**Wind-up tin toy robot that walks**

**Who it is for**
- Adult collectors and gift buyers who want a tin robot for the shelf that also performs.
- It is wound by hand, set down, and walks forward on its two legs. No batteries.

**Volume**
- 2,000 a year.

**Size and mass**
- Standing with its arms down: at most 155 mm high and 95 mm wide.
- At most 65 mm deep, with the legs at their widest in a step.
- At most 180 g, including anything loose that is needed to wind it.

**Walking**
- Surface: a level, hard, smooth table or floor.
- One full winding carries it at least 0.4 m and lasts at least 15 s.
- Averaged over a step, it never walks faster than 50 mm/s, so that the walk can be watched.
- The body stays upright through the whole step.

**Arms**
- The owner can turn each arm at the shoulder to any position. It stays there, also while the robot walks.

**Handling loads**
- A hand pressing down on the head with 50 N, robot standing.
- An owner turning the winder the wrong way with 0.5 N·m, which is what fingers can give. Nothing may break.

**Environment**
- Dry rooms, handled with bare hands. Nothing that is touched may rust from finger marks.

**Fits with**
- Nothing but the floor it walks on.

**Open**
- Drive layout, materials, processes, suppliers and the way it is held together.

The designer's answer:

**What the numbers ask for**

Two requirements shape the inside: 0.4 m from one winding, and a pace below 50 mm/s. Two loads size the metal: 50 N on the head and 0.5 N·m on the winder. I set the height at 140 mm. The arms make it 83 mm wide.

**A shuffle instead of a step**

A walk that lifts a foot must first carry the weight over the other one. With leg centres 25.5 mm apart, the nearest tyre edge is 8 mm from the middle, so the body would have to lean that far at every step. I keep both feet on the floor. The legs rock in opposition, and rollers that turn only forward make one foot hold while the other glides ahead.

Each leg hangs on a steel lever, 0.8 mm thick, that pivots on a fixed rod at 62 mm height. A crank at 91 mm moves the lever's slotted top. A throw of 3.6 mm on a 29 mm arm gives 7.1° each way. The ankle is 52 mm below the hip, so a foot travels 12.9 mm per half turn. At full stride the feet span 58 mm.

**Flat soles, upright body**

With a rigid ankle, the toe would tip by those 7.1°. It overhangs the front roller by 10 mm and would drop 1.2 mm, but the sole is only 1 mm above the floor. A plain ankle hinge cures that and lets the body fall forward when the legs pass each other. So a levelling link runs 7 mm behind each lever, from a second fixed rod to a second pin in the foot. The parallelogram keeps sole and body level.

**Rollers that turn one way**

Each foot has two acetal rollers with rubber tyres of 8 mm. An 18-tooth ratchet between the tyres locks within 1.4 mm of travel. One leaf of 0.1 mm phosphor bronze serves both rollers. A pawl that pushes would buckle at that thickness, so each is a stirrup that the tooth pulls.

**How far one spring goes**

Cranks on the winding arbor itself would give 4.4 double steps, about 0.1 m. I gear up six times with 48 teeth on 8, module 0.5.

The spring is a strip of 5 × 0.2 mm with about 430 mm working. Its stiffness is 210,000 × 5 × 0.2³/12 = 700 N·mm². Over 4.4 turns (27.6 rad) it gives 700 × 27.6/430 = 45 N·mm. One sixth of that, less losses, is about 6.2 N·mm at the crank. I estimate that walking needs 1.6 N·mm. The robot therefore stops with a quarter of the torque left, after about 20 of the 26 crank turns. Each turn gains 2 × (12.9 − 1.4) = 23 mm, so the run is 0.46 m.

**Holding the pace**

Unchecked, the spring would run off at once. A small air vane on a shaft at 400 rpm has a drag of less than 0.001 N·mm, against a surplus of 1 N·mm. A second gear pair (36 on 8) therefore drives a six-tooth steel star wheel, which rattles a weighted brass pallet. I expect 95 rpm at the crank when fully wound, which is 36 mm/s.

**Winding, and winding wrongly**

A loose die-cast key enters the left side and fits a 2.5 mm square on the arbor. The arbor passes through the left lever, which moves 1.9 mm each way there. The lever's window is 8.4 mm long, for a 3.5 mm shaft.

A sprung disc with three clicks slips over windows in the main wheel during winding and drives the wheel afterwards. If the key is forced backward, each click carries 500/(3 × 8) = 21 N and a wheel tooth 500/12 = 42 N. The main wheel is therefore 1.2 mm of S355, while the other wheels are 0.8 mm of DC01. The spring's inner eye slips off its hook and catches again later.

**Arms that stay put**

A square bar lies on edge in the torso's seam and cannot turn. On each end, a coil spring presses the arm against a brass collar with 6 N. Friction on both faces holds about 4 N·mm. A level arm needs 1.5 N·mm.

**Skins, metalwork and processes**

The skins are 0.35 mm tinplate, lacquered flat and then drawn, so the shapes need draft and no undercuts. Soldering would burn the lacquer and screws need thicker metal, so tabs folded over small clips close the seams. Each arm's plate has a rim that closes over the arm's flared edge. Trimming bares the skins' edges, so they are deburred and sealed by brush with an air-drying lacquer, on the tabs and the arms' rims only once these are closed.

At 2,000 a year, flat parts and blanks are laser cut, without blanking dies. Bearing holes in the two frame plates are reamed in a jig. Shafts are turned from free-cutting steel and run oiled in those holes. Pinions are hobbed brass. Rollers and cranks are moulded. The hip rods double as pillars between the frame plates.

I buy the DIN 6799 clips, the M2.5 washers and the 1.5 × 4 mm hook pin. There are no cables.

**Order of assembly**

The motor is built on its flat plate and closed with the folded plate, and the cranks are pressed on. Each foot is riveted, its rollers, link and lever are pinned in, and its cover and the leg halves follow. The legs slide onto the hip rods and are clipped. The motor's four tabs go through the back shell. The finished arm unit drops into the seam, and the front shell closes the body. Folded tabs do not survive repeated opening, so only the key is replaceable.

**Check against the brief**

- Size: met, at 140 of 155 mm high, 83 of 95 mm wide and 58 of 65 mm deep in full stride.
- Mass: about 160 g estimated against 180 g; to be weighed.
- Distance: 0.46 m worked out against 0.4 m; to be tested, since it rests on the friction estimate, and the crank pin's 0.3 mm of play in its slot takes some 0.02 m off.
- Duration: about 22 s estimated against 15 s, if the pace falls with the spring; 20 turns at a steady 95 rpm would last only 12.6 s. To be tested; if it falls short, the pallet must be heavier.
- Pace: 36 mm/s expected over a step against 50 mm/s, with a peak of 52 × 3.6/25.4 × 9.9 rad/s = 73 mm/s within it, when the pushing leg's crank pin is at its lowest; to be tested.
- Upright body: the parallelogram itself adds no lean, but four joints and the two rods in their frame holes, with 0.1 mm of play each, on a base of 7 mm, let the body rock by up to 0.6/7, or 5°; to be tested. If it shows, the holes must fit more tightly or the base be longer.
- Arms: 4 N·mm against 1.5 N·mm; to be tested while walking.
- 50 N on the head: each leg carries 26 N with the robot's weight. The hip rod sees 26 × 6.25/2.65 = 61 MPa and the ankle pin 89 MPa, against yields of about 440 and over 200 MPa. Denting of the thin crown, and of the back wall at the motor's four tabs, is to be tested.
- Key forced backward: not met on paper if only one leg is held; otherwise to be tested. The 0.3 mm click disc bears on the arbor's square with about 400 MPa at the corners and may bruise it. If only one leg is held, one acetal crank takes the whole 83 N·mm. On its flat that is 83/(2.95 × 0.87²/2) = 74 MPa, above acetal's yield of about 65 MPa, so it needs a longer flat or a metal hub.
- Rust: the skins are lacquered and the key is plated. Fingers also reach the trimmed edges of the drawn skins, which would be bare, and the levers' lug tips in the leg seams, for which blackening would not be enough. The edges are therefore sealed with lacquer and the levers zinc-plated like the links, which costs handwork on every skin and leaves bright tips in the black legs; to be tested.

These weak spots stay open, and the buyer has yet to be asked about them:

- A sideways pull of 19 N at a foot puts 19 × 62/2.65 = 440 MPa into the hip rod, about its yield; to bear more, the rod must be thicker.
- Pushing the robot backward under a 50 N hand loads a ratchet tooth with about 15 N on 0.2 mm², which may mark the acetal; a wider ratchet would spread it.
- The sole rivets clear the floor by 0.5 mm, so carpet stops it.
- The left arm hangs over the keyhole and must be swung away, and the legs must be held during winding.

design.py (build123d, millimetres) builds the pieces and their assembly, and ends with product, the parts list, where each made piece names the folder of its shop programs. Its other words: bodies: what moves as one, the first standing still; joins: how the copies of a body hold; joints: a tree, each at 0 in the pose drawn; holds_by: the pair that keeps a setting, or hand, or load; loops: pins that close a linkage; couples: gears, screws, belts and cables; followers: pushed along until they touch; rolls: how it runs on the floor; springs: their two ends; order: each copy with the way it comes from, and how far; show: about six seconds of the product at work; along: threaded on before the wire is fixed; beside: lies by the product; pushed: stays until it is moved on; bends: pressed aside as the other moves; yearly: how many are made in a year; spec: the ratings, loads, sizes and flows of such a product. Part 1 of 2:

FILE: design.py
"""Clockwork tinplate walking robot. x is its right, y forward, z up; every axis runs along x."""
import math
from bisect import bisect
from functools import cache
from itertools import accumulate

from build123d import *


TIN = 0.35  # tinplate of all shells: DC01 that is tinned and lacquered in the flat, and then drawn
PLAY = 0.1  # of a shaft or pin in a drilled or reamed hole
SLOT_PLAY = 0.2  # of a tab or rivet in a cut opening
PRESS, KNURLED = 0.05, 0.03  # interference of a smooth seat, and of one that is knurled as well
STEEL = 0.8  # sheet of the frame, small wheels, levers and feet

# Axes
HEIGHT = 140
SHOULDER_Z = 106.5
ARBOR_Z = 77
HIP_Z = 62
ANKLE_Z = 10
LINK_Y = -7  # the levelling link stands behind the lever
LEG_X = 12.75
ARM_X = 30  # inner face of an arm
ARM_POSE = {"left": -7, "right": 4}

# Torso. Rows: height, half width, half depth, fullness
BELLY_Z = 55
TRUNK = [(BELLY_Z, 17, 11.5, 3.8), (55.3, 18.8, 13, 3.8), (56.4, 20.7, 14.4, 3.7), (58.5, 22.4, 15.4, 3.5), (62, 23.7, 16, 3.3),
         (67.2, 24.3, 16.4, 3.2), (68.3, 25, 17.1, 3.2), (76.3, 25.2, 17.3, 3.2), (77.4, 24.5, 16.7, 3.2), (88, 24.7, 17, 3.1),
         (94, 24.2, 17, 3), (100, 22.6, 16.8, 2.9), (105, 20.5, 16.3, 2.8), (110, 18.2, 14.4, 2.6), (113, 16.8, 13, 2.5),
         (116, 15.6, 12.7, 2.4), (121, 14.3, 12.5, 2.3), (127, 13.6, 12.2, 2.2)]
YOKE = [(0, 82, 10, 5.5), (16, 84, 10, 5.5), (21.5, 88, 10, 5.2), (25, 92.4, 9.8, 5)]  # the shoulders: x, lower edge, half depth, fullness
YOKE_TOP, YOKE_EDGE, YOKE_BLEND = 115.5, 2.7, 2
TORSO_LAP = 1.5  # a shell's curve runs on past the seam, which gives it draft
BROW = [(0.2, 125.2, 1.2), (4.2, 126.1, 0.6), (8.3, 123.6, 1.4)]  # across, height, depth under the skin
BROW_R = 1.3
NOSE_Z, NOSE_LENGTH, NOSE_R, NOSE_PROUD = 119.5, 5, 1.4, 0.7
KEYHOLE_D = 6.5
LEG_GAP = (12, 26.8, 5)  # opening for a leg: width, length, corner
CLIP_Z = (63, 87)
CLIP = (6.5, 5.2)
EAR_Z, EAR_D, EAR_HIGH, EAR_EDGE = 124, 8, 2.4, 1.3
EAR_GAP, EAR_LIP = 0.2, (2, 0.75)  # two lips of this width and length close behind its washer
TAB_W, TAB_REACH = 3, 2  # the seam tabs of torso and legs
BACK_TAB_Z, BACK_TAB_W, BACK_TAB_REACH = (71, 104), 3.5, 3.4
SEAT_DEPTH, SEAT_RIM = 0.45, 0.5  # dent round each motor tab

# Arm, about the shoulder. Rows: rear edge (y, z), front edge (y, z), height, fullness
ARM_TOP = 5
ARM = [(-5, -1.5, 5, -1.5, 9.3, 2.6), (-6.4, -8, 6, -7, 9.4, 2.6), (-7.2, -11.4, 6.6, -10.4, 9.5, 2.6),
       (-8.5, -14, 7.4, -13, 10.6, 2.6), (-9, -16.4, 7.9, -15.2, 11, 2.6), (-8.2, -20, 7.9, -18.4, 9.5, 2.5),
       (-8.4, -22.4, 8.8, -20.2, 10.2, 2.6), (-7.6, -25, 9.2, -22.4, 10, 2.6), (-5.2, -28, 9.4, -24.6, 8.6, 2.5),
       (-2, -32.6, 10.8, -28.4, 6.9, 2.4), (-1.1, -34, 11.2, -29.7, 7.3, 2.6), (-0.2, -35.5, 11.6, -31.1, 6.3, 2.3),
       (0.6, -36.8, 11.9, -32.3, 6.7, 2.6), (1.4, -38.2, 12.2, -33.6, 5.7, 2.3), (2.1, -39.4, 12.5, -34.8, 6.1, 2.6),
       (3.4, -41.8, 12.8, -37.4, 5.2, 2.5), (3.9, -43.2, 12, -40, 4.4, 2.6), (4.8, -48.4, 10.8, -47.6, 4.1, 2.6)]
FINGER_TIP = 3
THUMB = [(6.8, -39, 9.6, -35.6, 3.4, 2.2), (10.4, -42, 13.8, -37.6, 4.6, 2.2), (14.2, -45, 17.8, -40.4, 6, 2.2)]
THUMB_TIP = 3
ARM_RIM, ARM_EDGE = 2.3, 0.8  # the plate's rim round the shell, and its radius
ARM_FLARE = 0.4  # the shell's foot spreads by this much all round, and the rim is closed over it
ARM_CUP_D, ARM_CUP_DEPTH = 5.7, 1  # seat of the shoulder spring
ARM_BOSS_D, ARM_BOSS_Z, ARM_BOSS_PROUD = 4.4, -2, 0.4  # the button on the outside of the shoulder

# Leg. Rows: height, half width, fullness
LEG_DEPTH = 22.5
LEG = [(5, 3.9, 2.8), (13, 4.2, 2.8), (19, 5.1, 2.7), (26.5, 6, 2.7), (32, 5.6, 2.6), (35.6, 4.4, 2.2), (36.8, 4.8, 2.3),
       (38, 4.4, 2.2), (42, 5.4, 2.5), (48, 6, 2.6), (55, 5.4, 2.6), (61, 5.2, 2.8), (69, 5.2, 2.8)]
LEG_WALL = 1.3  # upright wall under the seam strip
LEG_TAB_Z = (24, 49)
LEG_ENDS = (10.5, 67)
LEG_FORK = (7, 7)  # width and lower end of the fork over the ankle pin
STRIP_W, STRIP_ENDS = 3.4, (13.6, 57)

# Foot
FOOT_W, HEEL, TOE, FOOT_R = 22.5, 20.5, 24.5, 5
SOLE_Z, SOLE_T = 1, STEEL
RIM_TOP, RIM_STEP, FOOT_TOP = 4.2, 0.7, 13.3
DOME_IN = (6.4, 6.5, 9)  # the dome draws in by this much at the sides, heel and toe
DOME_R = (6.5, 3.2)  # its corners in plan, below and on top
FOOT_GAP = (9.6, 25.5)  # opening for the leg
FOOT_TAB_Y = (-6, 8)

# Inside the foot
CHANNEL_T, CHANNEL_X, CHANNEL_FLOOR = STEEL, 5, 9  # thickness, inner half width, length of the floor
EYE_R = 2  # metal round a pin
PIN_D, PIN_HEAD = 2, (3.2, 0.6)  # a pin's shoulder keeps the channel's walls apart
PIN_TAIL_D, PIN_BORE, PIN_ROLL = 1.5, 0.9, (2.3, 0.3)  # its hollow tail rolls over under 0.5 kN, which is 160 MPa in the shank
RIVET_D, RIVET_Y, RIVET_HEAD, RIVET_TAIL = 1.5, 2, (2.8, 0.5), (2.2, 0.5)
ROLLER_Y, ROLLER_HUB, ROLLER_SEAT = 14.5, (4.4, 4.8), 3.8  # the tyres stop against the hub
TYRE_D, TYRE_BORE, TYRE_W = 8, 3.5, 2.2  # stretched a twelfth on its seat; drawn as cut
RATCHET_TEETH, RATCHET_R, RATCHET_ROOT, RATCHET_W = 18, 3, 2.6, 2  # a tooth is 1.4 of travel on the floor
LEAF_T, LEAF_BASE, LEAF_PRELOAD = 0.1, 7, 0.4  # a soft leaf lets the foot roll ahead lightly
LEAF_W, LEAF_RAIL, LEAF_BAR = 4.2, 0.8, 1.5  # a pawl is a stirrup that the tooth pulls
SOLE_WINDOW = (10.6, 5.5, 18.6)  # width, from y, to y

# Lever and link
LEVER_T, LEVER_W = STEEL, 6
LEVER_WINDOW = (8.4, 5)  # the arbor passes here
LINK_X, LINK_W = 0.8, 4  # beside the lever
ROD_D, HIP_ROD, PILLAR_D = 3, 40, 3.5  # between the motor plates a hip rod is their pillar; it bears 19 N sideways at a foot
BUSH_WALL, BUSH_STEP = 0.5, 0.3  # a bush is pressed into the link up to its step
RING_D, RING_T, RING_GROOVE, RING_MOUTH = 6, 0.6, (2.3, 0.65), 1.94  # DIN 6799 clip 2.3 and its groove

# Shoulder
SHOULDER_BAR, SHOULDER_ROD = 3, 68  # square bar that lies on edge in a vee of each shell
STEM_D = 2.5  # carries washer, spring and arm; the collar is pressed home against its end
WASHER_D, WASHER_BORE, WASHER_T = 6, 2.7, 0.5  # ISO 7089 M2.5; it seats the spring on the rod, clear of the torso
SMALL_COLLAR = (5, 2.3)  # one in each arm, and one beside the crankshaft's pinion
COIL_WIRE, COIL_D, COIL_TURNS, COIL_FREE = 0.45, 4, 2, 4.1  # 6 N on two faces hold 4 N mm; a raised arm asks for 1.5

# Spring motor; places are (y, z). Its shafts run oiled in reamed holes, at under 3 MPa and 0.05 m/s
FRAME_X, PLATE_T = 6.5, STEEL  # inner face of a plate
FRAME_Y, FRAME_Z = 13, (58.5, 103)  # inner face of a flange; lower and upper edge
FLANGES = [(1, 69, 99, (73, 95)), (-1, 80, 92, (86,))]  # side, from z, to z, tabs
MODULE, SHIFT, BACKLASH = 0.5, 0.3, 0.05
MAIN_TEETH, SECOND_TEETH, PINION_TEETH = 48, 36, 8
WHEEL_T, SECOND_X = STEEL, 2.5
MAIN_T, MAIN_X = 1.2, -0.55  # a key that is forced backward with 0.5 N m puts 210 MPa into a tooth
PINION_W, PINION_SEAT = 3.5, (3, 1.5)
CRANK_Z = ARBOR_Z + MODULE * (MAIN_TEETH + PINION_TEETH) / 2
ESCAPE_ANGLE, ESCAPE_REACH = 143, MODULE * (SECOND_TEETH + PINION_TEETH) / 2
ESCAPE = (ESCAPE_REACH * math.cos(math.radians(ESCAPE_ANGLE)), CRANK_Z + ESCAPE_REACH * math.sin(math.radians(ESCAPE_ANGLE)))
STAR_TEETH, STAR_R, STAR_ROOT = 6, 6, 4.2  # its blunt teeth lift the brass pallet at 43 degrees or more
PALLET_REACH, PALLET_T, PALLET_SPAN, PALLET_TIP_R = 8.5, 2, 1.5, 5  # its tips span 1.5 teeth, and work 0.2 deeper or shallower too
PALLET_WEIGHT = (5, 12, 5)  # place and radius; holds the fully wound crank to about 95 rpm
PALLET = (ESCAPE[0], ESCAPE[1] + PALLET_REACH)
SHAFT_BAR, SHAFT_D, PIVOT_D, PIVOT_LENGTH, END_PLAY = 2.5, 2, 1.5, 1.4, 0.2
SHAFT_FLAT, CRANKSHAFT = 0.5, 22.5
THROW, CRANK_R, CRANK_T, CRANK_HUB, CRANK_PIN = 3.6, 5.4, 1.6, 4.4, (2, 3)
CRANK_BORE, CRANK_GAP = SHAFT_D - 0.02, 1  # the gap is to the lever
ARBOR_D, ARBOR_END, ARBOR_POINT, SQUARE, SQUARE_LENGTH = 3.5, -23, 0.8, 2.5, 7  # the key's 2.5 square
CORE_D, CORE_LEAD = 6.5, 0.4
HOOK_D, HOOK_LENGTH, HOOK_OFFSET, HOOK_END = 1.5, 4, 1.6, 3.05  # off centre, the pin's side hooks the spring's eye; turned backward, its end lifts it off
MAIN_SEAT, CLICK_SQUARE = 5, (3.5, 1)  # the main wheel's journal, and the square beyond it
COLLAR_D, COLLAR_LENGTH, COLLAR_BORE = 7.5, 3.5, 3
SPRING_W, SPRING_T, SPRING_HALF_TURNS, SPRING_TURNS = 5, 0.2, 20, 4.4
SPRING_EYE, SPRING_HUG = 2.2, 240  # its first coil clasps the core over this angle
SPRING_CLASP = 15  # that coil is bent so many degrees further than it sits, which keeps the eye down on the hook
SPRING_RIVET_HEAD, SPRING_RIVET_AT = (2.6, 0.4), 2  # closes the loop round the front hip rod
CAGE_R, LUG_W, LUG_ANGLE = 11.5, 3, 45  # four lugs keep the spring in
CLICKS, CLICK_T, CLICK_R, CLICK_W = 3, 0.3, 8, 2.2  # a click carries 2 N fully wound, and 21 N under a key forced backward
CLICK_HUB, CLICK_ARM, CLICK_SPOKE = 6, 55, 40  # radius of the disc's middle; degrees of a springy arm, and of the spoke at its root
CLICK_BEND, CLICK_ANGLE, CLICK_LENGTH = 1.2, 25, 1.7  # only this tip dips into a window; the arm lies on the wheel, and bears over 200 N
WINDOWS, WINDOW = 12, (2, 2.8)

# Key
KEY_D, KEY_LENGTH, KEY_BORE, KEY_MOUTH = 5.5, 30, 8, (4.5, 1)  # the funnel finds the arbor from anywhere in the keyhole
GRIP_T, GRIP_W, GRIP_LOBE = 2, 23, 5.5  # fingers give it some 0.5 N m
KEY_AT = (2, 44, -90)  # x, y and heading where it lies

ON_BASE = (Align.CENTER, Align.CENTER, Align.MIN)


# ---------------------------------------------------------------- drawn shapes
def polar(r, angle):
    return r * math.cos(math.radians(angle)), r * math.sin(math.radians(angle))


def blend(rows, at):
    """Rows at the shares `at` of their run, on curves through the given ones that never overshoot them."""
    steps = [max(math.dist(a[:2], b[:2]), math.dist(a[2:4], b[2:4]), abs(a[4] - b[4])) for a, b in zip(rows, rows[1:])]
    rates = [[(v - u) / h for u, v in zip(a, b)] for a, b, h in zip(rows, rows[1:], steps)]
    slopes = [rates[0], *([2 * p * q / (p + q) if p * q > 0 else 0 for p, q in zip(a, b)] for a, b in zip(rates, rates[1:])), rates[-1]]
    run, out = [0, *accumulate(steps)], []
    for share in at:
        k = min(bisect(run, share * run[-1]), len(steps)) - 1
        h, t = steps[k], (share * run[-1] - run[k]) / steps[k]
        out.append(tuple((1 + 2 * t) * (1 - t) ** 2 * a + t * (1 - t) ** 2 * h * p + t * t * (3 - 2 * t) * b + t * t * (t - 1) * h * q
                         for a, b, p, q in zip(rows[k], rows[k + 1], slopes[k], slopes[k + 1])))
    return out


def across(rows):
    """Rows (height, half width, depth, fullness) of a symmetric shape, as rows from edge to edge."""
    return [(-w, z, w, z, depth, n) for z, w, depth, n in rows]


def round_end(row, reach, upright, edge=False):
    """Rows that close a shape `reach` beyond this row: as a dome, or flat with an edge of that radius."""
    a, b = Vector(*row[:2]), Vector(*row[2:4])
    middle, half, way = (a + b) / 2, (b - a).length / 2, (b - a).normalized()
    out = []
    for angle in (15, 30, 45, 60, 75, 90 if edge else 85):
        sin, cos = math.sin(math.radians(angle)), math.cos(math.radians(angle))
        centre = middle + Vector(-way.Y, way.X) * reach * sin
        w, h = (half - abs(reach) * (1 - cos), row[4] - abs(reach) * (1 - cos)) if edge else (half * cos, upright + (row[4] - upright) * cos)
        p, q = centre - way * w, centre + way * w
        out.append((p.X, p.Y, q.X, q.Y, h, row[5]))
    return out


def ribs(shape, wall):
    """The points of each section of a drawn shape, `wall` under its skin."""
    rows, upright, count, points = shape
    grid = []
    for x0, y0, x1, y1, h, n in blend(rows, [k / count for k in range(count + 1)]):
        grid.append([])
        for k in range(points + 1):
            sin, cos = abs(math.sin(math.pi * k / points)), math.cos(math.pi * k / points)
            r = (sin ** n + abs(cos) ** n) ** (-1 / n)
            u = (1 - r * cos) / 2
            grid[-1].append(Vector(x0 + (x1 - x0) * u, y0 + (y1 - y0) * u, upright + (h - upright) * r * sin))
    out = []
    for i, row in enumerate(grid):
        out.append([])
        for k, point in enumerate(row):
            along = grid[min(i + 1, count)][k] - grid[max(i - 1, 0)][k]
            around = row[k + 1] - row[k - 1] if 0 < k < points else Vector(0, 0, -1 if k else 1)
            normal = around.cross(along) if 0 < i < count else (row[-1] - row[0]).cross(Vector(0, 0, -1 if i else 1))
            out[-1].append(point - normal.normalized() * wall)
    return out


def pan(shape, wall=0.0):
    """A drawn shape as a solid that reaches below its rim at z = 0; with `wall`, the room inside it."""
    wires, upright = [], shape[1]
    for row in ribs(shape, wall):
        ways = [Vector(0, 0, (row[1] - row[0]).length), Vector(0, 0, -(row[-1] - row[-2]).length)]
        crown = Edge.make_spline(row, ways, parameters=list(range(len(row))), scale=False)
        feet = [Vector(p.X, p.Y, -upright - 4 * wall) for p in (row[-1], row[0])] if upright > 0 else []
        corners = [row[-1], *feet, row[0]]
        wires.append(Wire([crown, *(Edge.make_line(a, b) for a, b in zip(corners, corners[1:]))]))
    solid = Solid.make_loft(wires)
    return solid if upright > 0 else solid.split(Plane.XY.offset(-0.1 - wall / 3))


TRUNK_ROWS = across(TRUNK)
TRUNK_ROWS += round_end(TRUNK_ROWS[-1], HEIGHT - TRUNK[-1][0], 1 - TORSO_LAP)
YOKE_ROWS = [(x, YOKE_TOP, x, low, depth, n) for x, low, depth, n in YOKE]
YOKE_ROWS += round_end(YOKE_ROWS[-1], YOKE_EDGE, 0, edge=True)
YOKE_ROWS = [(-x0, y0, -x1, *rest) for x0, y0, x1, *rest in YOKE_ROWS[:0:-1]] + YOKE_ROWS
ARM_LAP = ARM_RIM - ARM_EDGE
ARM_WALL = ARM_LAP + 0.3
ARM_ROWS = [(*row[:4], row[4] - ARM_EDGE + TIN, row[5]) for row in ARM[::-1]]
ARM_ROWS = round_end(ARM_ROWS[0], -FINGER_TIP, ARM_WALL)[::-1] + ARM_ROWS + round_end(ARM_ROWS[-1], ARM_TOP - ARM[0][1], ARM_WALL)
THUMB_ROWS = [(*row[:4], row[4] - ARM_EDGE + TIN, row[5]) for row in THUMB[::-1]]
THUMB_ROWS = round_end(THUMB_ROWS[0], -THUMB_TIP, ARM_WALL + TIN)[::-1] + THUMB_ROWS

# A drawn shape: its rows, the upright wall at its rim, the number of sections, and the points of each
TRUNK_SHAPE = (TRUNK_ROWS, -TORSO_LAP, 100, 20)
YOKE_SHAPE = (YOKE_ROWS, -TORSO_LAP - 0.5, 40, 20)
ARM_SHAPE = (ARM_ROWS, ARM_WALL, 100, 12)
THUMB_SHAPE = (THUMB_ROWS, ARM_WALL + TIN, 24, 12)
LEG_SHAPE = (across([(z, LEG_DEPTH / 2, w - LEVER_T / 2, n) for z, w, n in LEG]), LEG_WALL, 64, 16)


@cache
def trunk_at(z):
    """Half width, half depth and fullness of the trunk at a height."""
    fine = blend(TRUNK_SHAPE[0], [k / 2000 for k in range(2001)])
    row = min(fine, key=lambda r: abs(r[1] - z))
    return row[2], row[4], row[5]


def skin_depth(x, z):
    """How far the trunk's skin stands from the seam."""
    w, depth, n = trunk_at(z)
    return (depth + TORSO_LAP) * (1 - abs(x / w) ** n) ** (1 / n) - TORSO_LAP


def seam_plane(z, side):
    """On the torso's seam, in a shell's coordinates: x runs along the seam and z points out."""
    lean = (trunk_at(z + 2)[0] - trunk_at(z - 2)[0]) / 4
    out = Vector(side, -lean, 0).normalized()
    return Plane((side * trunk_at(z)[0], z, 0), x_dir=Vector(0, 0, 1).cross(out), z_dir=out)


CLIP_PLANES = [seam_plane(z, side) for z in CLIP_Z for side in (-1, 1)] + [Plane((0, BELLY_Z, 0), x_dir=(1, 0, 0), z_dir=(0, -1, 0))]
EAR_PLANES = [seam_plane(EAR_Z, side).offset(EAR_GAP) for side in (-1, 1)]
SEATS = [(side, z, skin_depth(FRAME_X - 2, z) - SEAT_DEPTH) for z in BACK_TAB_Z for side in (-1, 1)]


def tongue(width, length):
    """A round-ended tab, from its root at the origin along +y."""
    with BuildSketch() as sketch:
        Rectangle(width, length, align=(Align.CENTER, Align.MIN))
        fillet(sketch.vertices().group_by(Axis.Y)[-1], min(width, length) * 0.45)
    return sketch.sketch


def tab(at, out, fold, folded, width=TAB_W, t=TIN, root=TIN, grip=TIN, reach=TAB_REACH):
    """A tab that starts `root` short of `at`, runs `out` through a sheet of thickness `grip`, and is folded over it toward `fold`."""
    with BuildPart() as part:
        if folded:
            extrude(tongue(width, reach).moved(Pos(0, 0, grip)), t)
            with Locations((0, 0, -root)):
                Box(width, t, root + grip, align=(Align.CENTER, Align.MIN, Align.MIN))
            fillet(part.edges().filter_by(Axis.X).group_by(Axis.Z)[-1].sort_by(Axis.Y)[0], 0.9 * t)
        else:
            extrude(Plane.XZ * tongue(width, root + grip + reach).moved(Pos(0, -root)), -t)
    return Plane(at, x_dir=Vector(fold).cross(Vector(out)), z_dir=out) * part.part


# ---------------------------------------------------------------- torso
def seat_punch(side, z, depth, wall):
    """What dents the back shell flat under a motor tab."""
    with BuildPart() as punch:
        with BuildSketch(Plane.XY.offset(depth - wall)):
            with Locations((side * (FRAME_X + PLATE_T - BACK_TAB_REACH / 2), z)):
                RectangleRounded(BACK_TAB_REACH + 2 * SEAT_RIM + wall, BACK_TAB_W + 2 * SEAT_RIM + wall, 1.2 + wall / 2)
        extrude(amount=2, taper=-35)
    return punch.part


@cache
def trunk_and_shoulders(wall):
    with BuildPart() as form:
        add(pan(TRUNK_SHAPE, wall))
        add(pan(YOKE_SHAPE, wall))
        fillet([edge for edge in form.edges() if edge.center().Z > 1], YOKE_BLEND + wall)
    return form.part


@cache
def torso_form(front, wall):
    """Half the torso as a solid; with `wall`, the room inside it."""
    with BuildPart() as form:
        add(trunk_and_shoulders(wall))
        if front:
            for side in (-1, 1):
                with BuildLine() as brow:
                    ThreePointArc(*[(side * x, z, skin_depth(x, z) - under) for x, z, under in BROW])
                with BuildSketch(Plane(brow.line @ 0, z_dir=brow.line % 0)):
                    Circle(BROW_R - wall)
                sweep()
            with BuildSketch(Plane((0, NOSE_Z, skin_depth(0, NOSE_Z) + NOSE_PROUD - NOSE_R), x_dir=(1, 0, 0), z_dir=(0, 0, 1))):
                Ellipse(NOSE_R - wall, NOSE_LENGTH / 2 - wall)
                split(bisect_by=Plane.YZ)
            revolve(axis=Axis((0, NOSE_Z, skin_depth(0, NOSE_Z) + NOSE_PROUD - NOSE_R), (0, 1, 0)))
        else:
            add([seat_punch(side, z, depth, wall) for side, z, depth in SEATS], mode=Mode.SUBTRACT)
    return form.part


def torso_shell(front, folded):
    with BuildPart() as shell:
        add(torso_form(front, 0))
        add(torso_form(front, TIN), mode=Mode.SUBTRACT)
        split(bisect_by=Plane.XY)
        add([tab(plane.origin, plane.z_dir, (0, 0, 1), folded, root=root) for planes, root in ((CLIP_PLANES, 0.2), (EAR_PLANES, 0.2 + EAR_GAP)) for plane in planes])
        with BuildSketch(Plane.XZ.offset(-HIP_Z + 3)):
            with GridLocations(2 * LEG_X, 0, 2, 1):
                RectangleRounded(*LEG_GAP)
        extrude(amount=10, mode=Mode.SUBTRACT)
        with BuildSketch(Plane.YZ):
            with Locations((SHOULDER_Z, 0)):
                Rectangle(SHOULDER_BAR + PLAY, SHOULDER_BAR + PLAY, rotation=45)
        extrude(amount=ARM_X, both=True, mode=Mode.SUBTRACT)
        with BuildSketch(Plane.YZ):
            with Locations((ARBOR_Z, 0)):
                Circle(KEYHOLE_D / 2)
        extrude(amount=ARM_X if front else -ARM_X, mode=Mode.SUBTRACT)
        if not front:
            with BuildSketch():
                with Locations(*[(side * (FRAME_X + PLATE_T / 2), z) for side, z, _ in SEATS]):
                    Rectangle(PLATE_T + SLOT_PLAY, BACK_TAB_W + SLOT_PLAY)
            extrude(amount=20, mode=Mode.SUBTRACT)
    return shell.part


def make_front_shell(folded=True):
    return torso_shell(True, folded)


def make_back_shell(folded=True):
    return torso_shell(False, folded)


def make_seam_clip():
    with BuildPart() as clip:
        with BuildSketch():
            RectangleRounded(*CLIP, 1.5)
            Rectangle(TAB_W + SLOT_PLAY, 2 * TIN + SLOT_PLAY, mode=Mode.SUBTRACT)
        extrude(amount=TIN)
    return clip.part


def make_ear_washer():
    with BuildPart() as washer:
        with BuildSketch():
            Circle(EAR_D / 2 - TIN - SLOT_PLAY / 2)
            Rectangle(TAB_W + SLOT_PLAY, 2 * TIN + SLOT_PLAY, mode=Mode.SUBTRACT)
        extrude(amount=TIN)
    return washer.part


def ear_form(wall):
    with BuildPart() as form:
        with Locations((0, 0, -2)):
            Cylinder(EAR_D / 2 - wall, EAR_HIGH + 2 - wall, align=ON_BASE)
        fillet(form.edges().sort_by(Axis.Z)[-1], EAR_EDGE - wall)
    return form.part


def make_ear(folded=True):
    width, length = EAR_LIP
    with BuildPart() as ear:
        add(ear_form(0))
        add(ear_form(TIN), mode=Mode.SUBTRACT)
        split(bisect_by=Plane.XY)
        with BuildSketch():
            Circle(EAR_D / 2)
            Circle(EAR_D / 2 - (length + TIN / 2 if folded else TIN), mode=Mode.SUBTRACT)
            Rectangle(width, 2 * EAR_D, mode=Mode.INTERSECT)
        extrude(amount=-TIN if folded else -length)
    return ear.part


# ---------------------------------------------------------------- arms
ARM_HOLE = STEM_D + SLOT_PLAY


@cache
def arm_rim(count):
    """The rim of the arm and its thumb, anticlockwise from the shoulder, as (point, outward normal)."""
    with BuildSketch() as outline:
        for shape in (ARM_SHAPE, THUMB_SHAPE):
            rows = ribs(shape, 0)[1:-1]
            rim = [(p.X, p.Y) for p in [row[0] for row in rows[::-1]] + [row[-1] for row in rows]]
            with BuildLine():
                if shape is ARM_SHAPE:
                    Spline(*rim, periodic=True)
                else:
                    edge = Spline(*rim)
                    Line(edge @ 1, edge @ 0)
            make_face()
        fillet([v for v in outline.vertices() if math.dist((v.X, v.Y), THUMB[1][:2]) < 6], 1.1)
    wire = outline.sketch.wire()
    ring = [wire @ (k / count) for k in range(count)]
    if sum(a.cross(b).Z for a, b in zip(ring, ring[1:])) < 0:
        ring.reverse()
    top = max(range(count), key=lambda k: ring[k].Y)
    ring = ring[top:] + ring[:top]
    return [(ring[k], (ring[(k + 1) % count] - ring[k - 1]).cross(Vector(0, 0, 1)).normalized()) for k in range(count)]


def arm_outline(grow, runs=16, points=20):
    """That rim, grown all round."""
    ring = 2 * [point + out * grow for point, out in arm_rim(runs * points)]
    return Face(Wire([Edge.make_spline(ring[k:k + points + 1], [(ring[end + 1] - ring[end - 1]) / 2 for end in (k, k + points)], parameters=list(range(points + 1)), scale=False)
                      for k in range(0, runs * points, points)]))


def arm_flare(grow, high):
    """The arm's flared foot as a solid, grown all round, from the shell's edge to `high` above it."""
    ends = [arm_outline(grow + ARM_FLARE * (1 - z / ARM_LAP)).moved(Pos(0, 0, z)) for z in (0, high)]
    return Solid(Shell([*ends, *(Face.make_surface_from_curves(a, b) for a, b in zip(ends[0].edges(), ends[1].edges()))]))


@cache
def arm_form(wall):
    with BuildPart() as foot:
        add(arm_flare(-wall, ARM_LAP + 0.6 - wall))
        extrude(arm_outline(ARM_FLARE - wall), 3 + 4 * wall, dir=(0, 0, -1))
    with BuildPart() as form:
        add(pan(ARM_SHAPE, wall))
        add(pan(THUMB_SHAPE, wall))
        add(foot.part)
        with BuildSketch(Plane.XY.offset(ARM[0][4] - ARM_EDGE + TIN + ARM_BOSS_PROUD - wall)):
            with Locations((0, ARM_BOSS_Z)):
                Circle(ARM_BOSS_D / 2 - wall / 2)
        extrude(amount=-1.8, taper=-35)
    return form.part


def make_right_arm():
    with BuildPart() as arm:
        add(arm_form(0))
        add(arm_form(TIN), mode=Mode.SUBTRACT)
        split(bisect_by=Plane.XY)
    return arm.part


def make_left_arm():
    with BuildPart() as arm:
        add(mirror(make_right_arm(), Plane.YZ, mode=Mode.PRIVATE))
    return arm.part


@cache
def arm_plate_form(wall, closed=False):
    """The tray that closes an arm, open toward -z; with `wall`, the room inside it. Its rim is drawn upright, and closed over the shell's foot."""
    corner = arm_outline(ARM_FLARE + TIN - wall).moved(Pos(0, 0, ARM_LAP))
    with BuildPart() as form:
        extrude(corner, ARM_EDGE - wall, dir=(0, 0, 1))
        if closed:
            mirror(arm_flare(TIN - wall, ARM_LAP + 0.2 + wall), Plane.XY.offset(ARM_LAP / 2))
        else:
            extrude(corner, ARM_RIM + wall, dir=(0, 0, -1))
        fillet(form.faces().sort_by(Axis.Z)[-1].edges(), ARM_EDGE - wall - 0.05)
        with BuildSketch(Plane.XY.offset(ARM_RIM - ARM_CUP_DEPTH - wall)):
            Circle(ARM_CUP_D / 2 + wall / 2)
        extrude(amount=2, taper=-35, mode=Mode.SUBTRACT)
    return form.part


def make_left_arm_plate(closed=True):
    with BuildPart() as plate:
        add(arm_plate_form(0, closed))
        add(arm_plate_form(TIN, closed), mode=Mode.SUBTRACT)
        split(bisect_by=Plane.XY)
        Cylinder(ARM_HOLE / 2, 10, mode=Mode.SUBTRACT)
    return plate.part


def make_right_arm_plate(closed=True):
    with BuildPart() as plate:
        add(mirror(make_left_arm_plate(closed), Plane.YZ, mode=Mode.PRIVATE))
    return plate.part


# ---------------------------------------------------------------- legs
BUSH_SLOT = ROD_D + 2 * (BUSH_WALL + BUSH_STEP) + 0.6  # the hip bush swings in it


def leg_half(behind, folded):
    """Half a leg; `behind` is the way (+1 or -1 along x) in which the levelling link lies."""
    with BuildPart() as half:
        add(pan(LEG_SHAPE))
        add(pan(LEG_SHAPE, TIN), mode=Mode.SUBTRACT)
        with BuildSketch():
            with Locations((0, LEG_ENDS[0])):
                Rectangle(2 * LEG_DEPTH, LEG_ENDS[1] - LEG_ENDS[0], align=(Align.CENTER, Align.MIN))
            add(tongue(LEG_FORK[0], LEG_ENDS[0] - LEG_FORK[1]).moved(Location((0, LEG_ENDS[0]), 180)))
            with Locations((0, ANKLE_Z - 5)):
                SlotCenterToCenter(10, PIN_D + 3 * SLOT_PLAY, rotation=90, mode=Mode.SUBTRACT)
            with Locations((behind * -LINK_Y, ANKLE_Z + 0.45)):
                Circle(PIN_D / 2 + BUSH_WALL + BUSH_STEP + 0.75, mode=Mode.SUBTRACT)
            with Locations((0, HIP_Z)):
                Circle((ROD_D + SLOT_PLAY) / 2, mode=Mode.SUBTRACT)  # a pin lines it up with the lever while the tabs are folded
            with Locations((behind * -LINK_Y, HIP_Z)):
                SlotCenterToCenter(2, BUSH_SLOT, rotation=90, mode=Mode.SUBTRACT)
        extrude(amount=10, mode=Mode.INTERSECT)
        add([tab((side * LEG_DEPTH / 2, z, 0), (side, 0, 0), (0, 0, 1), folded, root=0.2) for z in LEG_TAB_Z for side in (-1, 1)])
    return half.part


def make_right_leg_half(folded=True):
    return leg_half(-1, folded)


def make_left_leg_half(folded=True):
    return leg_half(1, folded)


def make_seam_strip():
    with BuildPart() as strip:
        with BuildSketch():
            with Locations((0, sum(STRIP_ENDS) / 2)):
                RectangleRounded(STRIP_W, STRIP_ENDS[1] - STRIP_ENDS[0], 1)
            with Locations(*[(0, z) for z in LEG_TAB_Z]):
                Rectangle(LEVER_T + 2 * TIN + SLOT_PLAY, TAB_W + SLOT_PLAY, mode=Mode.SUBTRACT)
        extrude(amount=TIN)
    return strip.part


# ---------------------------------------------------------------- feet
RIM_Z = SOLE_Z + SOLE_T
FOOT_SKIRT = SOLE_T + TAB_REACH + 1  # drawn wall from which the tabs are trimmed


def foot_plan(side, heel, toe, radius):
    """The foot's outline, drawn in by so much at the sides, the heel and the toe."""
    with BuildSketch() as plan:
        with Locations((0, (TOE - toe - HEEL + heel) / 2)):
            RectangleRounded(FOOT_W - 2 * side, HEEL + TOE - heel - toe, radius)
    return plan.sketch


def foot_form(wall):
    with BuildPart() as form:
        extrude(foot_plan(wall, wall, wall, FOOT_R - wall).moved(Pos(0, 0, -FOOT_SKIRT)), RIM_TOP - RIM_Z + FOOT_SKIRT - wall)
        fillet(form.edges().group_by(Axis.Z)[-1], RIM_STEP - 0.2 - wall)
        levels = []
        for angle in (0, 15, 30, 45, 60, 75, 87):
            sin, cos = math.sin(math.radians(angle)), math.cos(math.radians(angle))
            side, heel, toe = (RIM_STEP + d * (1 - cos) + wall * cos for d in DOME_IN)
            z = (FOOT_TOP - RIM_Z - wall) * sin
            levels.append(foot_plan(side, heel, toe, (DOME_R[0] - wall) * cos + DOME_R[1] * (1 - cos)).moved(Pos(0, 0, z)))
        loft(levels)
    return form.part


def make_foot_cover(folded=True):
    with BuildPart() as cover:
        add(foot_form(0))
        add(foot_form(TIN), mode=Mode.SUBTRACT)
        split(bisect_by=Plane.XY)
        with BuildSketch():
            RectangleRounded(*FOOT_GAP, 2)
        extrude(amount=FOOT_TOP, mode=Mode.SUBTRACT)
        for y in FOOT_TAB_Y:
            for side in (-1, 1):
                add(tab((side * FOOT_W / 2, y, 0), (0, 0, -1), (-side, 0, 0), folded, root=0, grip=SOLE_T))
    return cover.part


ROLLER_Z = TYRE_D / 2
CHANNEL_Z = RIM_Z + LEAF_T


def sole_sketch():
    with BuildSketch() as sketch:
        add(foot_plan(0, 0, 0, FOOT_R))
        with Locations(*[(side * FOOT_W / 2, y) for y in FOOT_TAB_Y for side in (-1, 1)]):
            Rectangle(2 * TIN, TAB_W + 2 * SLOT_PLAY, mode=Mode.SUBTRACT)
        with GridLocations(0, SOLE_WINDOW[1] + SOLE_WINDOW[2], 1, 2):
            RectangleRounded(SOLE_WINDOW[0], SOLE_WINDOW[2] - SOLE_WINDOW[1], 0.8, mode=Mode.SUBTRACT)
        with GridLocations(0, 2 * RIVET_Y, 1, 2):
            Circle((RIVET_D + SLOT_PLAY) / 2, mode=Mode.SUBTRACT)
    return sketch.sketch


def make_sole():
    with BuildPart() as sole:
        extrude(sole_sketch(), SOLE_T)
    return sole.part


FOOT_PINS = [(ROLLER_Y, ROLLER_Z), (-ROLLER_Y, ROLLER_Z), (0, ANKLE_Z), (LINK_Y, ANKLE_Z)]
CHANNEL_KNEE = CHANNEL_Z + 2 * CHANNEL_T  # where the bend ends


def channel_wall():
    """One side of the foot channel, in (y, z)."""
    low, top = CHANNEL_KNEE + CHANNEL_T, ANKLE_Z + EYE_R
    with BuildSketch() as wall:
        Polygon((-ROLLER_Y, low), (ROLLER_Y, low), (ROLLER_Y, ROLLER_Z + EYE_R), (1, top), (LINK_Y - 1.3, top), (-ROLLER_Y, ROLLER_Z + EYE_R), align=None)
        with Locations(*FOOT_PINS[:2]):
            Circle(EYE_R)
        with Locations((0, CHANNEL_KNEE)):
            Rectangle(CHANNEL_FLOOR, 1, align=(Align.CENTER, Align.MIN))
    return wall.sketch


def elbow(t, width):
    """A right-angle bend of inner radius t. Sheet on z = 0 runs along +x into it at the origin, and leaves it upward."""
    with BuildPart() as bend:
        with BuildSketch(Plane.YZ):
            Rectangle(width, t, align=(Align.CENTER, Align.MIN))
        revolve(axis=Axis((0, 0, 2 * t), (0, -1, 0)), revolution_arc=90)
    return bend.part


def make_foot_channel():
    with BuildPart() as channel:
        with Locations((0, 0, CHANNEL_Z)):
            Box(2 * (CHANNEL_X - CHANNEL_T), CHANNEL_FLOOR, CHANNEL_T, align=ON_BASE)
            with PolarLocations(CHANNEL_X - CHANNEL_T, 2):
                add(elbow(CHANNEL_T, CHANNEL_FLOOR))
        for side in (-1, 1):
            extrude(Plane.YZ.offset(side * CHANNEL_X) * channel_wall(), CHANNEL_T, dir=(side, 0, 0))
        with GridLocations(0, 2 * RIVET_Y, 1, 2):
            Cylinder((RIVET_D + SLOT_PLAY) / 2, 2 * CHANNEL_KNEE, mode=Mode.SUBTRACT)
        for side, d in ((-1, PIN_D), (1, PIN_TAIL_D)):
            with BuildSketch(Plane.YZ):
                with Locations(*FOOT_PINS):
                    Circle((d + PLAY) / 2)
            extrude(amount=side * 2 * CHANNEL_X, mode=Mode.SUBTRACT)
    return channel.part


# The leaf's two stirrups straddle the ratchets, under the toe roller and over the heel roller; each bar lies on the back of a tooth
TOOTH = 2 * math.pi / RATCHET_TEETH
TOOTH_LEAN = math.atan2(RATCHET_R * math.cos(TOOTH) - RATCHET_ROOT, RATCHET_R * math.sin(TOOTH))
TOOTH_BACK, TOOTH_FACE = RATCHET_ROOT * math.cos(TOOTH_LEAN), RATCHET_ROOT * math.sin(TOOTH_LEAN) + 0.05
LEAF_KNEE, LEAF_BEND = CHANNEL_FLOOR / 2 + 0.2, 0.5  # the channel's floor holds the leaf down close to its bend
LEAF_AIM = Vector(ROLLER_Y - LEAF_KNEE, ROLLER_Z - CHANNEL_Z - LEAF_BEND)
LEAF_OFF = math.asin((TOOTH_BACK - LEAF_PRELOAD + LEAF_T + LEAF_BEND) / LEAF_AIM.length)
LEAF_ANGLE = math.degrees(math.atan2(LEAF_AIM.Y, LEAF_AIM.X) + LEAF_OFF)
LEAF_TOE = ROLLER_Y + TOOTH_FACE + LEAF_BAR
LEAF_HEEL = LEAF_AIM.length * math.cos(LEAF_OFF) + TOOTH_FACE + LEAF_BAR


def stirrup_window(length):
    """The opening of a stirrup that runs `length` along +y from the origin."""
    with BuildSketch() as sketch:
        with Locations((0, 0.6)):
            Rectangle(LEAF_W - 2 * LEAF_RAIL, length - LEAF_BAR - 0.6, align=(Align.CENTER, Align.MIN))
        fillet(sketch.vertices().group_by(Axis.Y)[0], 0.8)
    return sketch.sketch


def leaf_sketch(heel):
    """The flat part of the leaf, which ends at y = -heel."""
    with BuildSketch() as sketch:
        RectangleRounded(LEAF_BASE, CHANNEL_FLOOR, 1)
        with Locations((0, -heel)):
            Rectangle(LEAF_W, heel + LEAF_TOE, align=(Align.CENTER, Align.MIN))
        with Locations((0, LEAF_KNEE)):
            add(stirrup_window(LEAF_TOE - LEAF_KNEE), mode=Mode.SUBTRACT)
        with GridLocations(0, 2 * RIVET_Y, 1, 2):
            Circle((RIVET_D + SLOT_PLAY) / 2, mode=Mode.SUBTRACT)
    return sketch.sketch


def bent_tongue(t, width, radius, angle, length):
    """Sheet on z = 0 runs along +y into a bend at the origin, turns up by `angle` and runs on."""
    with BuildPart() as part:
        with BuildSketch(Plane.XZ) as root:
            Rectangle(width, t, align=(Align.CENTER, Align.MIN))
        hinge = Axis((0, 0, t + radius), (1, 0, 0))
        revolve(axis=hinge, revolution_arc=angle)
        extrude(root.sketch.rotate(hinge, angle), -length)
    return part.part


def make_pawl_leaf():
    with BuildPart() as heel:
        add(bent_tongue(LEAF_T, LEAF_W, LEAF_BEND, LEAF_ANGLE, LEAF_HEEL))
        window = stirrup_window(LEAF_HEEL).rotate(Axis((0, 0, LEAF_T + LEAF_BEND), (1, 0, 0)), LEAF_ANGLE)
        extrude(window, 2 * LEAF_T, both=True, mode=Mode.SUBTRACT)
    with BuildPart() as leaf:
        extrude(leaf_sketch(LEAF_KNEE), LEAF_T)
        with Locations(Location((0, -LEAF_KNEE, 0), 180)):
            add(heel.part)
    return leaf.part


ROLLER_LENGTH = 2 * (CHANNEL_X - END_PLAY)


def make_roller():
    pitch = 360 / RATCHET_TEETH
    with BuildPart() as roller:
        with BuildSketch():
            Polygon(*[polar(r, k * pitch) for k in range(RATCHET_TEETH) for r in (RATCHET_R, RATCHET_ROOT)], align=None)
        extrude(amount=RATCHET_W / 2, both=True)
        Cylinder(ROLLER_HUB[0] / 2, ROLLER_HUB[1])
        Cylinder(ROLLER_SEAT / 2, ROLLER_LENGTH)
        chamfer(roller.edges().group_by(Axis.Z)[0] + roller.edges().group_by(Axis.Z)[-1], 0.3)
        Cylinder(PIN_D / 2 + PLAY, ROLLER_LENGTH, mode=Mode.SUBTRACT)
    return roller.part


def make_tyre():
    with BuildPart() as tyre:
        Cylinder(TYRE_D / 2, TYRE_W, align=ON_BASE)
        Cylinder(TYRE_BORE / 2, TYRE_W, align=ON_BASE, mode=Mode.SUBTRACT)
    return tyre.part


def rivet_head(head):
    """A flat head under z = 0."""
    with BuildPart() as part:
        with Locations((0, 0, -head[1])):
            Cylinder(head[0] / 2, head[1], align=ON_BASE)
        fillet(part.edges().sort_by(Axis.Z)[0], 0.2)
    return part.part


def rivet(head, grip, upset):
    """The tail beyond `grip` is upset after fitting."""
    with BuildPart() as part:
        add(rivet_head(head))
        Cylinder(RIVET_D / 2, grip if upset else grip + RIVET_TAIL[1] * (RIVET_TAIL[0] / RIVET_D) ** 2, align=ON_BASE)
        if upset:
            with Locations((0, 0, grip)):
                Cylinder(RIVET_TAIL[0] / 2, RIVET_TAIL[1], align=ON_BASE)
    return part.part


PIN_SHOULDER, PIN_GRIP = CHANNEL_T + 2 * CHANNEL_X, 2 * (CHANNEL_T + CHANNEL_X)
PIN_HOLLOW = PIN_GRIP - 0.3  # floor of the hollow
PIN_BLANK = PIN_GRIP + PIN_ROLL[1] * (PIN_ROLL[0] ** 2 - PIN_BORE ** 2) / (PIN_TAIL_D ** 2 - PIN_BORE ** 2)


def make_foot_pin(rolled=True):  # a semi-tubular shoulder rivet
    with BuildPart() as pin:
        add(rivet_head(PIN_HEAD))
        Cylinder(PIN_D / 2, PIN_SHOULDER, align=ON_BASE)
        Cylinder(PIN_TAIL_D / 2, PIN_GRIP if rolled else PIN_BLANK, align=ON_BASE)
        if rolled:
            with Locations((0, 0, PIN_GRIP)):
                Cylinder(PIN_ROLL[0] / 2, PIN_ROLL[1], align=ON_BASE)
        with Locations((0, 0, PIN_HOLLOW)):
            Cylinder(PIN_BORE / 2, PIN_BLANK, align=ON_BASE, mode=Mode.SUBTRACT)
    return pin.part


def make_sole_rivet(upset=True):
    return rivet(RIVET_HEAD, SOLE_T + CHANNEL_T + LEAF_T, upset)


# ---------------------------------------------------------------- levers and rods
LEVER_HOLES = [(0, HIP_Z, ROD_D + PLAY), (0, ANKLE_Z, PIN_D + PLAY)]


def drilled(part, holes):
    """A flat piece with its holes (x, y, diameter)."""
    with BuildPart() as piece:
        add(part)
        for x, y, d in holes:
            with Locations((x, y, 0)):
                Cylinder(d / 2, 4 * STEEL, mode=Mode.SUBTRACT)
    return piece.part


def lever_sketch():
    top = CRANK_Z + THROW + 1
    with BuildSketch() as sketch:
        with Locations((0, (ANKLE_Z + top) / 2)):
            SlotCenterToCenter(top - ANKLE_Z, LEVER_W, rotation=90)
        with Locations((0, ARBOR_Z)):
            RectangleRounded(LEVER_WINDOW[0] + LEVER_W, LEVER_WINDOW[1] + LEVER_W, 4.5)
        with Locations(*[(0, z) for z in LEG_TAB_Z]):
            RectangleRounded(LEG_DEPTH, LEVER_W, 0.8)
            RectangleRounded(LEG_DEPTH + 4 * TIN, TAB_W, 0.3)
        with Locations((0, ARBOR_Z)):
            SlotOverall(*LEVER_WINDOW, mode=Mode.SUBTRACT)
        with Locations((0, CRANK_Z)):
            SlotCenterToCenter(2 * THROW + 1, CRANK_PIN[0] + 1.5 * SLOT_PLAY, rotation=90, mode=Mode.SUBTRACT)
    return sketch.sketch


def make_leg_lever():
    with BuildPart() as lever:
        extrude(lever_sketch(), LEVER_T)
    return drilled(lever.part, LEVER_HOLES)


LEG_FACE = LEG[-1][1]
HIP_BUSH = (ROD_D, 2 * LEG_FACE)  # its pin and its length
ANKLE_BUSH = (PIN_D, 2 * (CHANNEL_X - END_PLAY))
ARM_SEAT = ARM_X + ARM_CUP_DEPTH
WASHER_X = YOKE[-1][0] + YOKE_EDGE + END_PLAY
COIL_X, ARM_STOP = WASHER_X + WASHER_T, ARM_SEAT + TIN
SHOULDER_ROD_END = [(STEM_D, WASHER_X, ARM_STOP), (SHAFT_D + KNURLED, ARM_STOP, SHOULDER_ROD / 2)]
RING_X = LEG_X + LEG_FACE + END_PLAY
HIP_ROD_STEPS = [(ROD_D, -HIP_ROD / 2, -FRAME_X), (PILLAR_D, -FRAME_X, FRAME_X), (ROD_D, FRAME_X, HIP_ROD / 2)]


def turned(steps, ends=0.2, point=None):
    """A shaft along z from its steps (diameter, from, to), with both ends chamfered; the lower one by `point`, if that is given."""
    with BuildPart() as shaft:
        for d, low, high in steps:
            with Locations((0, 0, low)):
                Cylinder(d / 2, high - low, align=ON_BASE)
        for end, size in ((0, point or ends), (-1, ends)):
            chamfer(shaft.edges().filter_by(GeomType.CIRCLE).sort_by(Axis.Z)[end], size)
    return shaft.part

def make_levelling_link():
    with BuildPart() as link:
        with BuildSketch():
            with Locations((0, (HIP_Z - ANKLE_Z) / 2)):
                SlotCenterToCenter(HIP_Z - ANKLE_Z, LINK_W, rotation=90)
            for z, (pin, _) in ((0, ANKLE_BUSH), (HIP_Z - ANKLE_Z, HIP_BUSH)):
                with Locations((0, z)):
                    Circle(pin / 2 + BUSH_WALL + 1.2)
                    Circle(pin / 2 + BUSH_WALL, mode=Mode.SUBTRACT)
        extrude(amount=LEVER_T)
    return link.part


def bush_steps(pin, length):
    """The body, the seat in the link, and a pilot that slips through it."""
    seat, seat_end = pin + 2 * BUSH_WALL, LINK_X + LEVER_T + 0.4
    return [(seat + 2 * BUSH_STEP, -length / 2, LINK_X), (seat + PRESS, LINK_X, seat_end), (seat - PRESS, seat_end, length / 2)]


def bush(pin, length):
    with BuildPart() as part:
        add(turned(bush_steps(pin, length), 0.15))
        Cylinder((pin + PLAY) / 2, length, mode=Mode.SUBTRACT)
    return part.part


def make_hip_bush():
    return bush(*HIP_BUSH)


def make_ankle_bush():
    return bush(*ANKLE_BUSH)


def make_hip_rod():
    with BuildPart() as rod:
        add(turned(HIP_ROD_STEPS, 0.3))
        for side in (-1, 1):
            with BuildSketch(Plane.XY.offset(side * RING_X)):
                Circle(PILLAR_D / 2)
                Circle(RING_GROOVE[0] / 2, mode=Mode.SUBTRACT)
            extrude(amount=side * RING_GROOVE[1], mode=Mode.SUBTRACT)
    return rod.part


def make_shoulder_rod():  # knurled under both collars
    with BuildPart() as rod:
        Box(SHOULDER_BAR, SHOULDER_BAR, 2 * WASHER_X)
        for d, low, high in SHOULDER_ROD_END:
            with Locations((0, 0, low)):
                Cylinder(d / 2, high - low, align=ON_BASE)
        chamfer(rod.edges().sort_by(Axis.Z)[-1], 0.3)
        mirror(about=Plane.XY)
    return rod.part


def make_shoulder_washer():
    with BuildPart() as washer:
        Cylinder(WASHER_D / 2, WASHER_T, align=ON_BASE)
        Cylinder(WASHER_BORE / 2, WASHER_T, align=ON_BASE, mode=Mode.SUBTRACT)
    return washer.part


def make_small_collar():
    with BuildPart() as collar:
        add(turned([(SMALL_COLLAR[0], 0, SMALL_COLLAR[1])], 0.15))
        Cylinder(SHAFT_D / 2, SMALL_COLLAR[1], align=ON_BASE, mode=Mode.SUBTRACT)
    return collar.part


def make_retaining_ring():  # open toward -y
    with BuildPart() as ring:
        with BuildSketch():
            Circle(RING_D / 2)
            Circle(RING_GROOVE[0] / 2, mode=Mode.SUBTRACT)
            Rectangle(RING_MOUTH, RING_D, align=(Align.CENTER, Align.MAX), mode=Mode.SUBTRACT)
        extrude(amount=RING_T)
    return ring.part


COIL_LENGTH = ARM_SEAT - COIL_X


def make_shoulder_spring():
    with BuildPart() as spring:
        Cylinder(COIL_D / 2, COIL_LENGTH, align=ON_BASE)
        Cylinder(COIL_D / 2 - COIL_WIRE, COIL_LENGTH, align=ON_BASE, mode=Mode.SUBTRACT)
    return spring.part


# ---------------------------------------------------------------- spring motor: a piece's x, y, z lie along the robot's y, z, x
BACK_TABS = [(z, depth - TIN) for side, z, depth in SEATS if side > 0]  # height, and how far behind the seam the shell's inside is
FRAME_EDGE = FRAME_Y - 2 * PLATE_T
LUG_ROOT = CAGE_R + 2 * PLATE_T
LUG_HIGH = SPRING_W + 0.2  # above the plate
LUG_FLAT = 1.4 * PLATE_T * math.pi / 2 + LUG_HIGH - PLATE_T  # its length before it is bent


def bearings(arbor_d):
    """A frame plate's holes, which are drilled and reamed in one jig."""
    shafts = (((0, ARBOR_Z), arbor_d), ((0, CRANK_Z), SHAFT_D), (ESCAPE, PIVOT_D), (PALLET, PIVOT_D), ((0, HIP_Z), ROD_D), ((LINK_Y, HIP_Z), ROD_D))
    return [(*at, d + PLAY) for at, d in shafts]


def plate_sketch(edge):
    """What both frame plates have: the outline to y = +-edge, and two horns that bear on the back shell."""
    with BuildSketch() as sketch:
        horn = PALLET[1] + 3
        Polygon((-FRAME_EDGE, FRAME_Z[0]), (FRAME_EDGE - 4, FRAME_Z[0]), (edge, FRAME_Z[0] + 6), (edge, FRAME_Z[1] - 3), (FRAME_EDGE - 2, FRAME_Z[1]),
                (-3, FRAME_Z[1]), (PALLET[0] + 2.5, horn), (-FRAME_EDGE, horn), (-edge, FRAME_Z[1] - 1), (-edge, FRAME_Z[0] + 6), align=None)
        for z, inside in BACK_TABS:
            with Locations((-inside, z)):
                Rectangle(inside - 10.8, BACK_TAB_W + 2 * SEAT_RIM, align=(Align.MIN, Align.CENTER))
    return sketch.sketch


def back_tabs(inward, folded):
    """The tabs through the back shell; they fold toward the middle, which is `inward` along z."""
    return [tab((-inside - TIN, z, (1 - inward) * PLATE_T / 2), (-1, 0, 0), (0, 0, inward), folded, BACK_TAB_W, PLATE_T, TIN, 0, BACK_TAB_REACH)
            for z, inside in BACK_TABS]


def flat_plate_sketch():
    with BuildSketch() as sketch:
        add(plate_sketch(FRAME_Y + 2.1))
        with Locations(*[(side * (FRAME_Y + PLATE_T / 2), z) for side, _, _, tabs in FLANGES for z in tabs]):
            Rectangle(PLATE_T + SLOT_PLAY, TAB_W + SLOT_PLAY, mode=Mode.SUBTRACT)
        with Locations((0, ARBOR_Z)), PolarLocations(LUG_ROOT + PLATE_T, 4, LUG_ANGLE):
            Rectangle(LUG_FLAT + 2.4 * PLATE_T, LUG_W + 2.8 * PLATE_T, align=(Align.MAX, Align.CENTER), mode=Mode.SUBTRACT)
            Rectangle(PLATE_T, LUG_W, align=(Align.MAX, Align.CENTER))
    return sketch.sketch


def make_flat_plate(folded=True):
    with BuildPart() as plate:
        extrude(flat_plate_sketch(), PLATE_T)
        with Locations((0, ARBOR_Z, 0)), PolarLocations(LUG_ROOT, 4, LUG_ANGLE):
            add(elbow(PLATE_T, LUG_W), rotation=(0, 0, 180))
            with Locations((-2 * PLATE_T, 0, 2 * PLATE_T)):
                Box(PLATE_T, LUG_W, LUG_HIGH - PLATE_T, align=(Align.MIN, Align.CENTER, Align.MIN))
        add(back_tabs(1, folded))
    return drilled(plate.part, bearings(ARBOR_D))


def make_folded_plate(folded=True):
    reach = PLATE_T + 2 * FRAME_X
    with BuildPart() as plate:
        extrude(plate_sketch(FRAME_EDGE), PLATE_T)
        add(back_tabs(-1, folded))
        for side, low, high, tabs in FLANGES:
            with Locations(Plane((side * FRAME_EDGE, (low + high) / 2, PLATE_T), x_dir=(side, 0, 0), z_dir=(0, 0, -1))):
                Box(PLATE_T, high - low, PLATE_T, align=(Align.MIN, Align.CENTER, Align.MIN))
                with Locations((PLATE_T, 0, 0)):
                    add(elbow(PLATE_T, high - low))
                with Locations((2 * PLATE_T, 0, 2 * PLATE_T)):
                    Box(PLATE_T, high - low, reach - 2 * PLATE_T, align=(Align.MIN, Align.CENTER, Align.MIN))
            for z in tabs:
                add(tab((side * (FRAME_Y + PLATE_T), z, -2 * FRAME_X), (0, 0, -1), (-side, 0, 0), folded, TAB_W, PLATE_T, 0, PLATE_T, BACK_TAB_REACH))
    return drilled(plate.part, bearings(SHAFT_D))


def gear_sketch(teeth, shift):
    """Involute teeth of 20 degrees, the first on +x."""
    pressure = math.radians(20)
    pitch_r = MODULE * teeth / 2
    base, root, tip = pitch_r * math.cos(pressure), pitch_r - MODULE * (1.25 - shift), pitch_r + MODULE * (1 + shift)

    def half(r):
        lean = math.acos(min(base / r, 1))
        thick = MODULE * (math.pi / 2 + 2 * shift * math.tan(pressure)) - BACKLASH
        return math.degrees(thick / 2 / pitch_r + math.tan(pressure) - pressure - math.tan(lean) + lean)

    start = max(base, root)
    radii = (start, (start + tip) / 2, tip)
    with BuildSketch() as sketch:
        with BuildLine():
            for k in range(teeth):
                middle = 360 * k / teeth
                for way in (-1, 1):
                    ThreePointArc(*[polar(r, middle + way * half(r)) for r in radii])
                    if start > root:
                        Line(*[polar(r, middle + way * half(r)) for r in (root, start)])
                CenterArc((0, 0), tip, middle - half(tip), 2 * half(tip))
                CenterArc((0, 0), root, middle + half(root), 360 / teeth - 2 * half(root))
        make_face()
    return sketch.sketch


def make_main_wheel():
    with BuildPart() as wheel:
        with BuildSketch():
            add(gear_sketch(MAIN_TEETH, -SHIFT))
            Circle((MAIN_SEAT + PLAY) / 2, mode=Mode.SUBTRACT)
            with PolarLocations(CLICK_R, WINDOWS, 90):
                RectangleRounded(WINDOW[1], WINDOW[0], 0.2, mode=Mode.SUBTRACT)
        extrude(amount=MAIN_T)
    return wheel.part


def make_second_wheel():
    with BuildPart() as wheel:
        with BuildSketch():
            add(gear_sketch(SECOND_TEETH, -SHIFT))
            Circle(PINION_SEAT[0] / 2, mode=Mode.SUBTRACT)
        extrude(amount=WHEEL_T)
    return wheel.part


def make_pinion():
    with BuildPart() as pinion:
        extrude(gear_sketch(PINION_TEETH, SHIFT), -PINION_W)
        Cylinder((PINION_SEAT[0] + KNURLED) / 2, PINION_SEAT[1], align=ON_BASE)
        chamfer(pinion.edges().sort_by(Axis.Z)[-1], 0.2)
        Cylinder(SHAFT_D / 2, 2 * PINION_W, mode=Mode.SUBTRACT)
    return pinion.part


def make_star_wheel():
    with BuildPart() as wheel:
        with BuildSketch() as sketch:
            Polygon(*[polar(STAR_ROOT if k % 2 else STAR_R, 180 * k / STAR_TEETH) for k in range(2 * STAR_TEETH)], align=None)
            fillet(sketch.vertices(), 0.2)
            Circle(PINION_SEAT[0] / 2, mode=Mode.SUBTRACT)
        extrude(amount=WHEEL_T)
    return wheel.part


def make_pallet():
    lean = 90 - PALLET_SPAN * 180 / STAR_TEETH
    tip = Vector(polar(PALLET_TIP_R, lean)) - Vector(0, PALLET_REACH)
    inner, outer = tip + Vector(polar(2.4, lean + 25)), tip + Vector(polar(2.4, lean - 25))
    side = [Vector(1.8, -2.1), inner, tip, outer, Vector(outer.X, -1.4), Vector(2.4, 2.2)]
    with BuildPart() as pallet:
        with BuildSketch() as sketch:
            Polygon(*side, *[(-p.X, p.Y) for p in side[::-1]], align=None)
            fillet(sketch.vertices(), 0.2)
            with Locations(PALLET_WEIGHT[:2]):
                Circle(PALLET_WEIGHT[2])
            with Locations((PALLET_WEIGHT[0] / 2, PALLET_WEIGHT[1] / 2)):
                Rectangle(math.hypot(*PALLET_WEIGHT[:2]), 3.5, rotation=math.degrees(math.atan2(PALLET_WEIGHT[1], PALLET_WEIGHT[0])))
            Circle(SHAFT_D / 2, mode=Mode.SUBTRACT)
        extrude(amount=PALLET_T)
    return pallet.part


SHOULDER_X = FRAME_X - END_PLAY
STAR_X = SECOND_X - PINION_W / 2 + WHEEL_T / 2
SPINDLE_STOP, PINION_STOP = STAR_X - PINION_SEAT[1], SECOND_X - PINION_W
SPINDLE_KNURL = (SPINDLE_STOP, SPINDLE_STOP + PALLET_T + 0.4)  # pallet and pinion slip over the shank, and bite only here
SPINDLE_STEPS = [(PIVOT_D, -SHOULDER_X - PIVOT_LENGTH, -SHOULDER_X), (SHAFT_BAR, -SHOULDER_X, SPINDLE_STOP), (SHAFT_D + KNURLED, *SPINDLE_KNURL),
                 (SHAFT_D - KNURLED, SPINDLE_KNURL[1], SHOULDER_X), (PIVOT_D, SHOULDER_X, SHOULDER_X + PIVOT_LENGTH)]
CRANKSHAFT_STEPS = [(SHAFT_D, -CRANKSHAFT / 2, -SHOULDER_X), (SHAFT_BAR, -SHOULDER_X, PINION_STOP), (SHAFT_D + KNURLED, PINION_STOP, SHOULDER_X),
                    (SHAFT_D, SHOULDER_X, CRANKSHAFT / 2)]
CRANK_X = (FRAME_X + PLATE_T + END_PLAY, LEG_X - LEVER_T / 2 - CRANK_GAP)
FLAT_FROM = CRANK_X[0] + 0.8
CORE_END, CLICK_X = MAIN_X - END_PLAY / 2, MAIN_X + MAIN_T + END_PLAY / 2
COLLAR_STOP = CLICK_X + CLICK_SQUARE[1]  # the floor of the collar's recess lands on the square's end, and its face keeps the disc
COLLAR_RECESS = (MAIN_SEAT + SLOT_PLAY, CLICK_SQUARE[1] - CLICK_T - PLAY / 2)
ARBOR_STEPS = [(ARBOR_D, ARBOR_END, -SHOULDER_X), (CORE_D, -SHOULDER_X, CORE_END), (MAIN_SEAT, CORE_END, COLLAR_STOP),
               (COLLAR_BORE + KNURLED, COLLAR_STOP, SHOULDER_X), (SHAFT_D, SHOULDER_X, SHOULDER_X + PIVOT_LENGTH)]
SPRING_X = CORE_END - SPRING_W - 0.25
HOOK_ANGLE = -90 - math.degrees(math.asin(HOOK_OFFSET / (CORE_D / 2)))  # the pin comes out of the core on -y
HOOK = Rot(0, 0, HOOK_ANGLE) * Location(Plane((HOOK_END - HOOK_LENGTH, HOOK_OFFSET, SPRING_X + SPRING_W / 2), x_dir=(0, 1, 0), z_dir=(1, 0, 0)))


def make_spindle():  # carries the star wheel or the pallet on a knurl
    return turned(SPINDLE_STEPS)


def make_crankshaft():  # knurled under the pinion; both flats face one way, so like cranks stand half a turn apart
    with BuildPart() as shaft:
        add(turned(CRANKSHAFT_STEPS))
        with Locations(*[(SHAFT_D - SHAFT_FLAT, 0, side * (FLAT_FROM + CRANKSHAFT / 4)) for side in (-1, 1)]):
            Box(SHAFT_D, 2 * SHAFT_D, CRANKSHAFT / 2, mode=Mode.SUBTRACT)
    return shaft.part
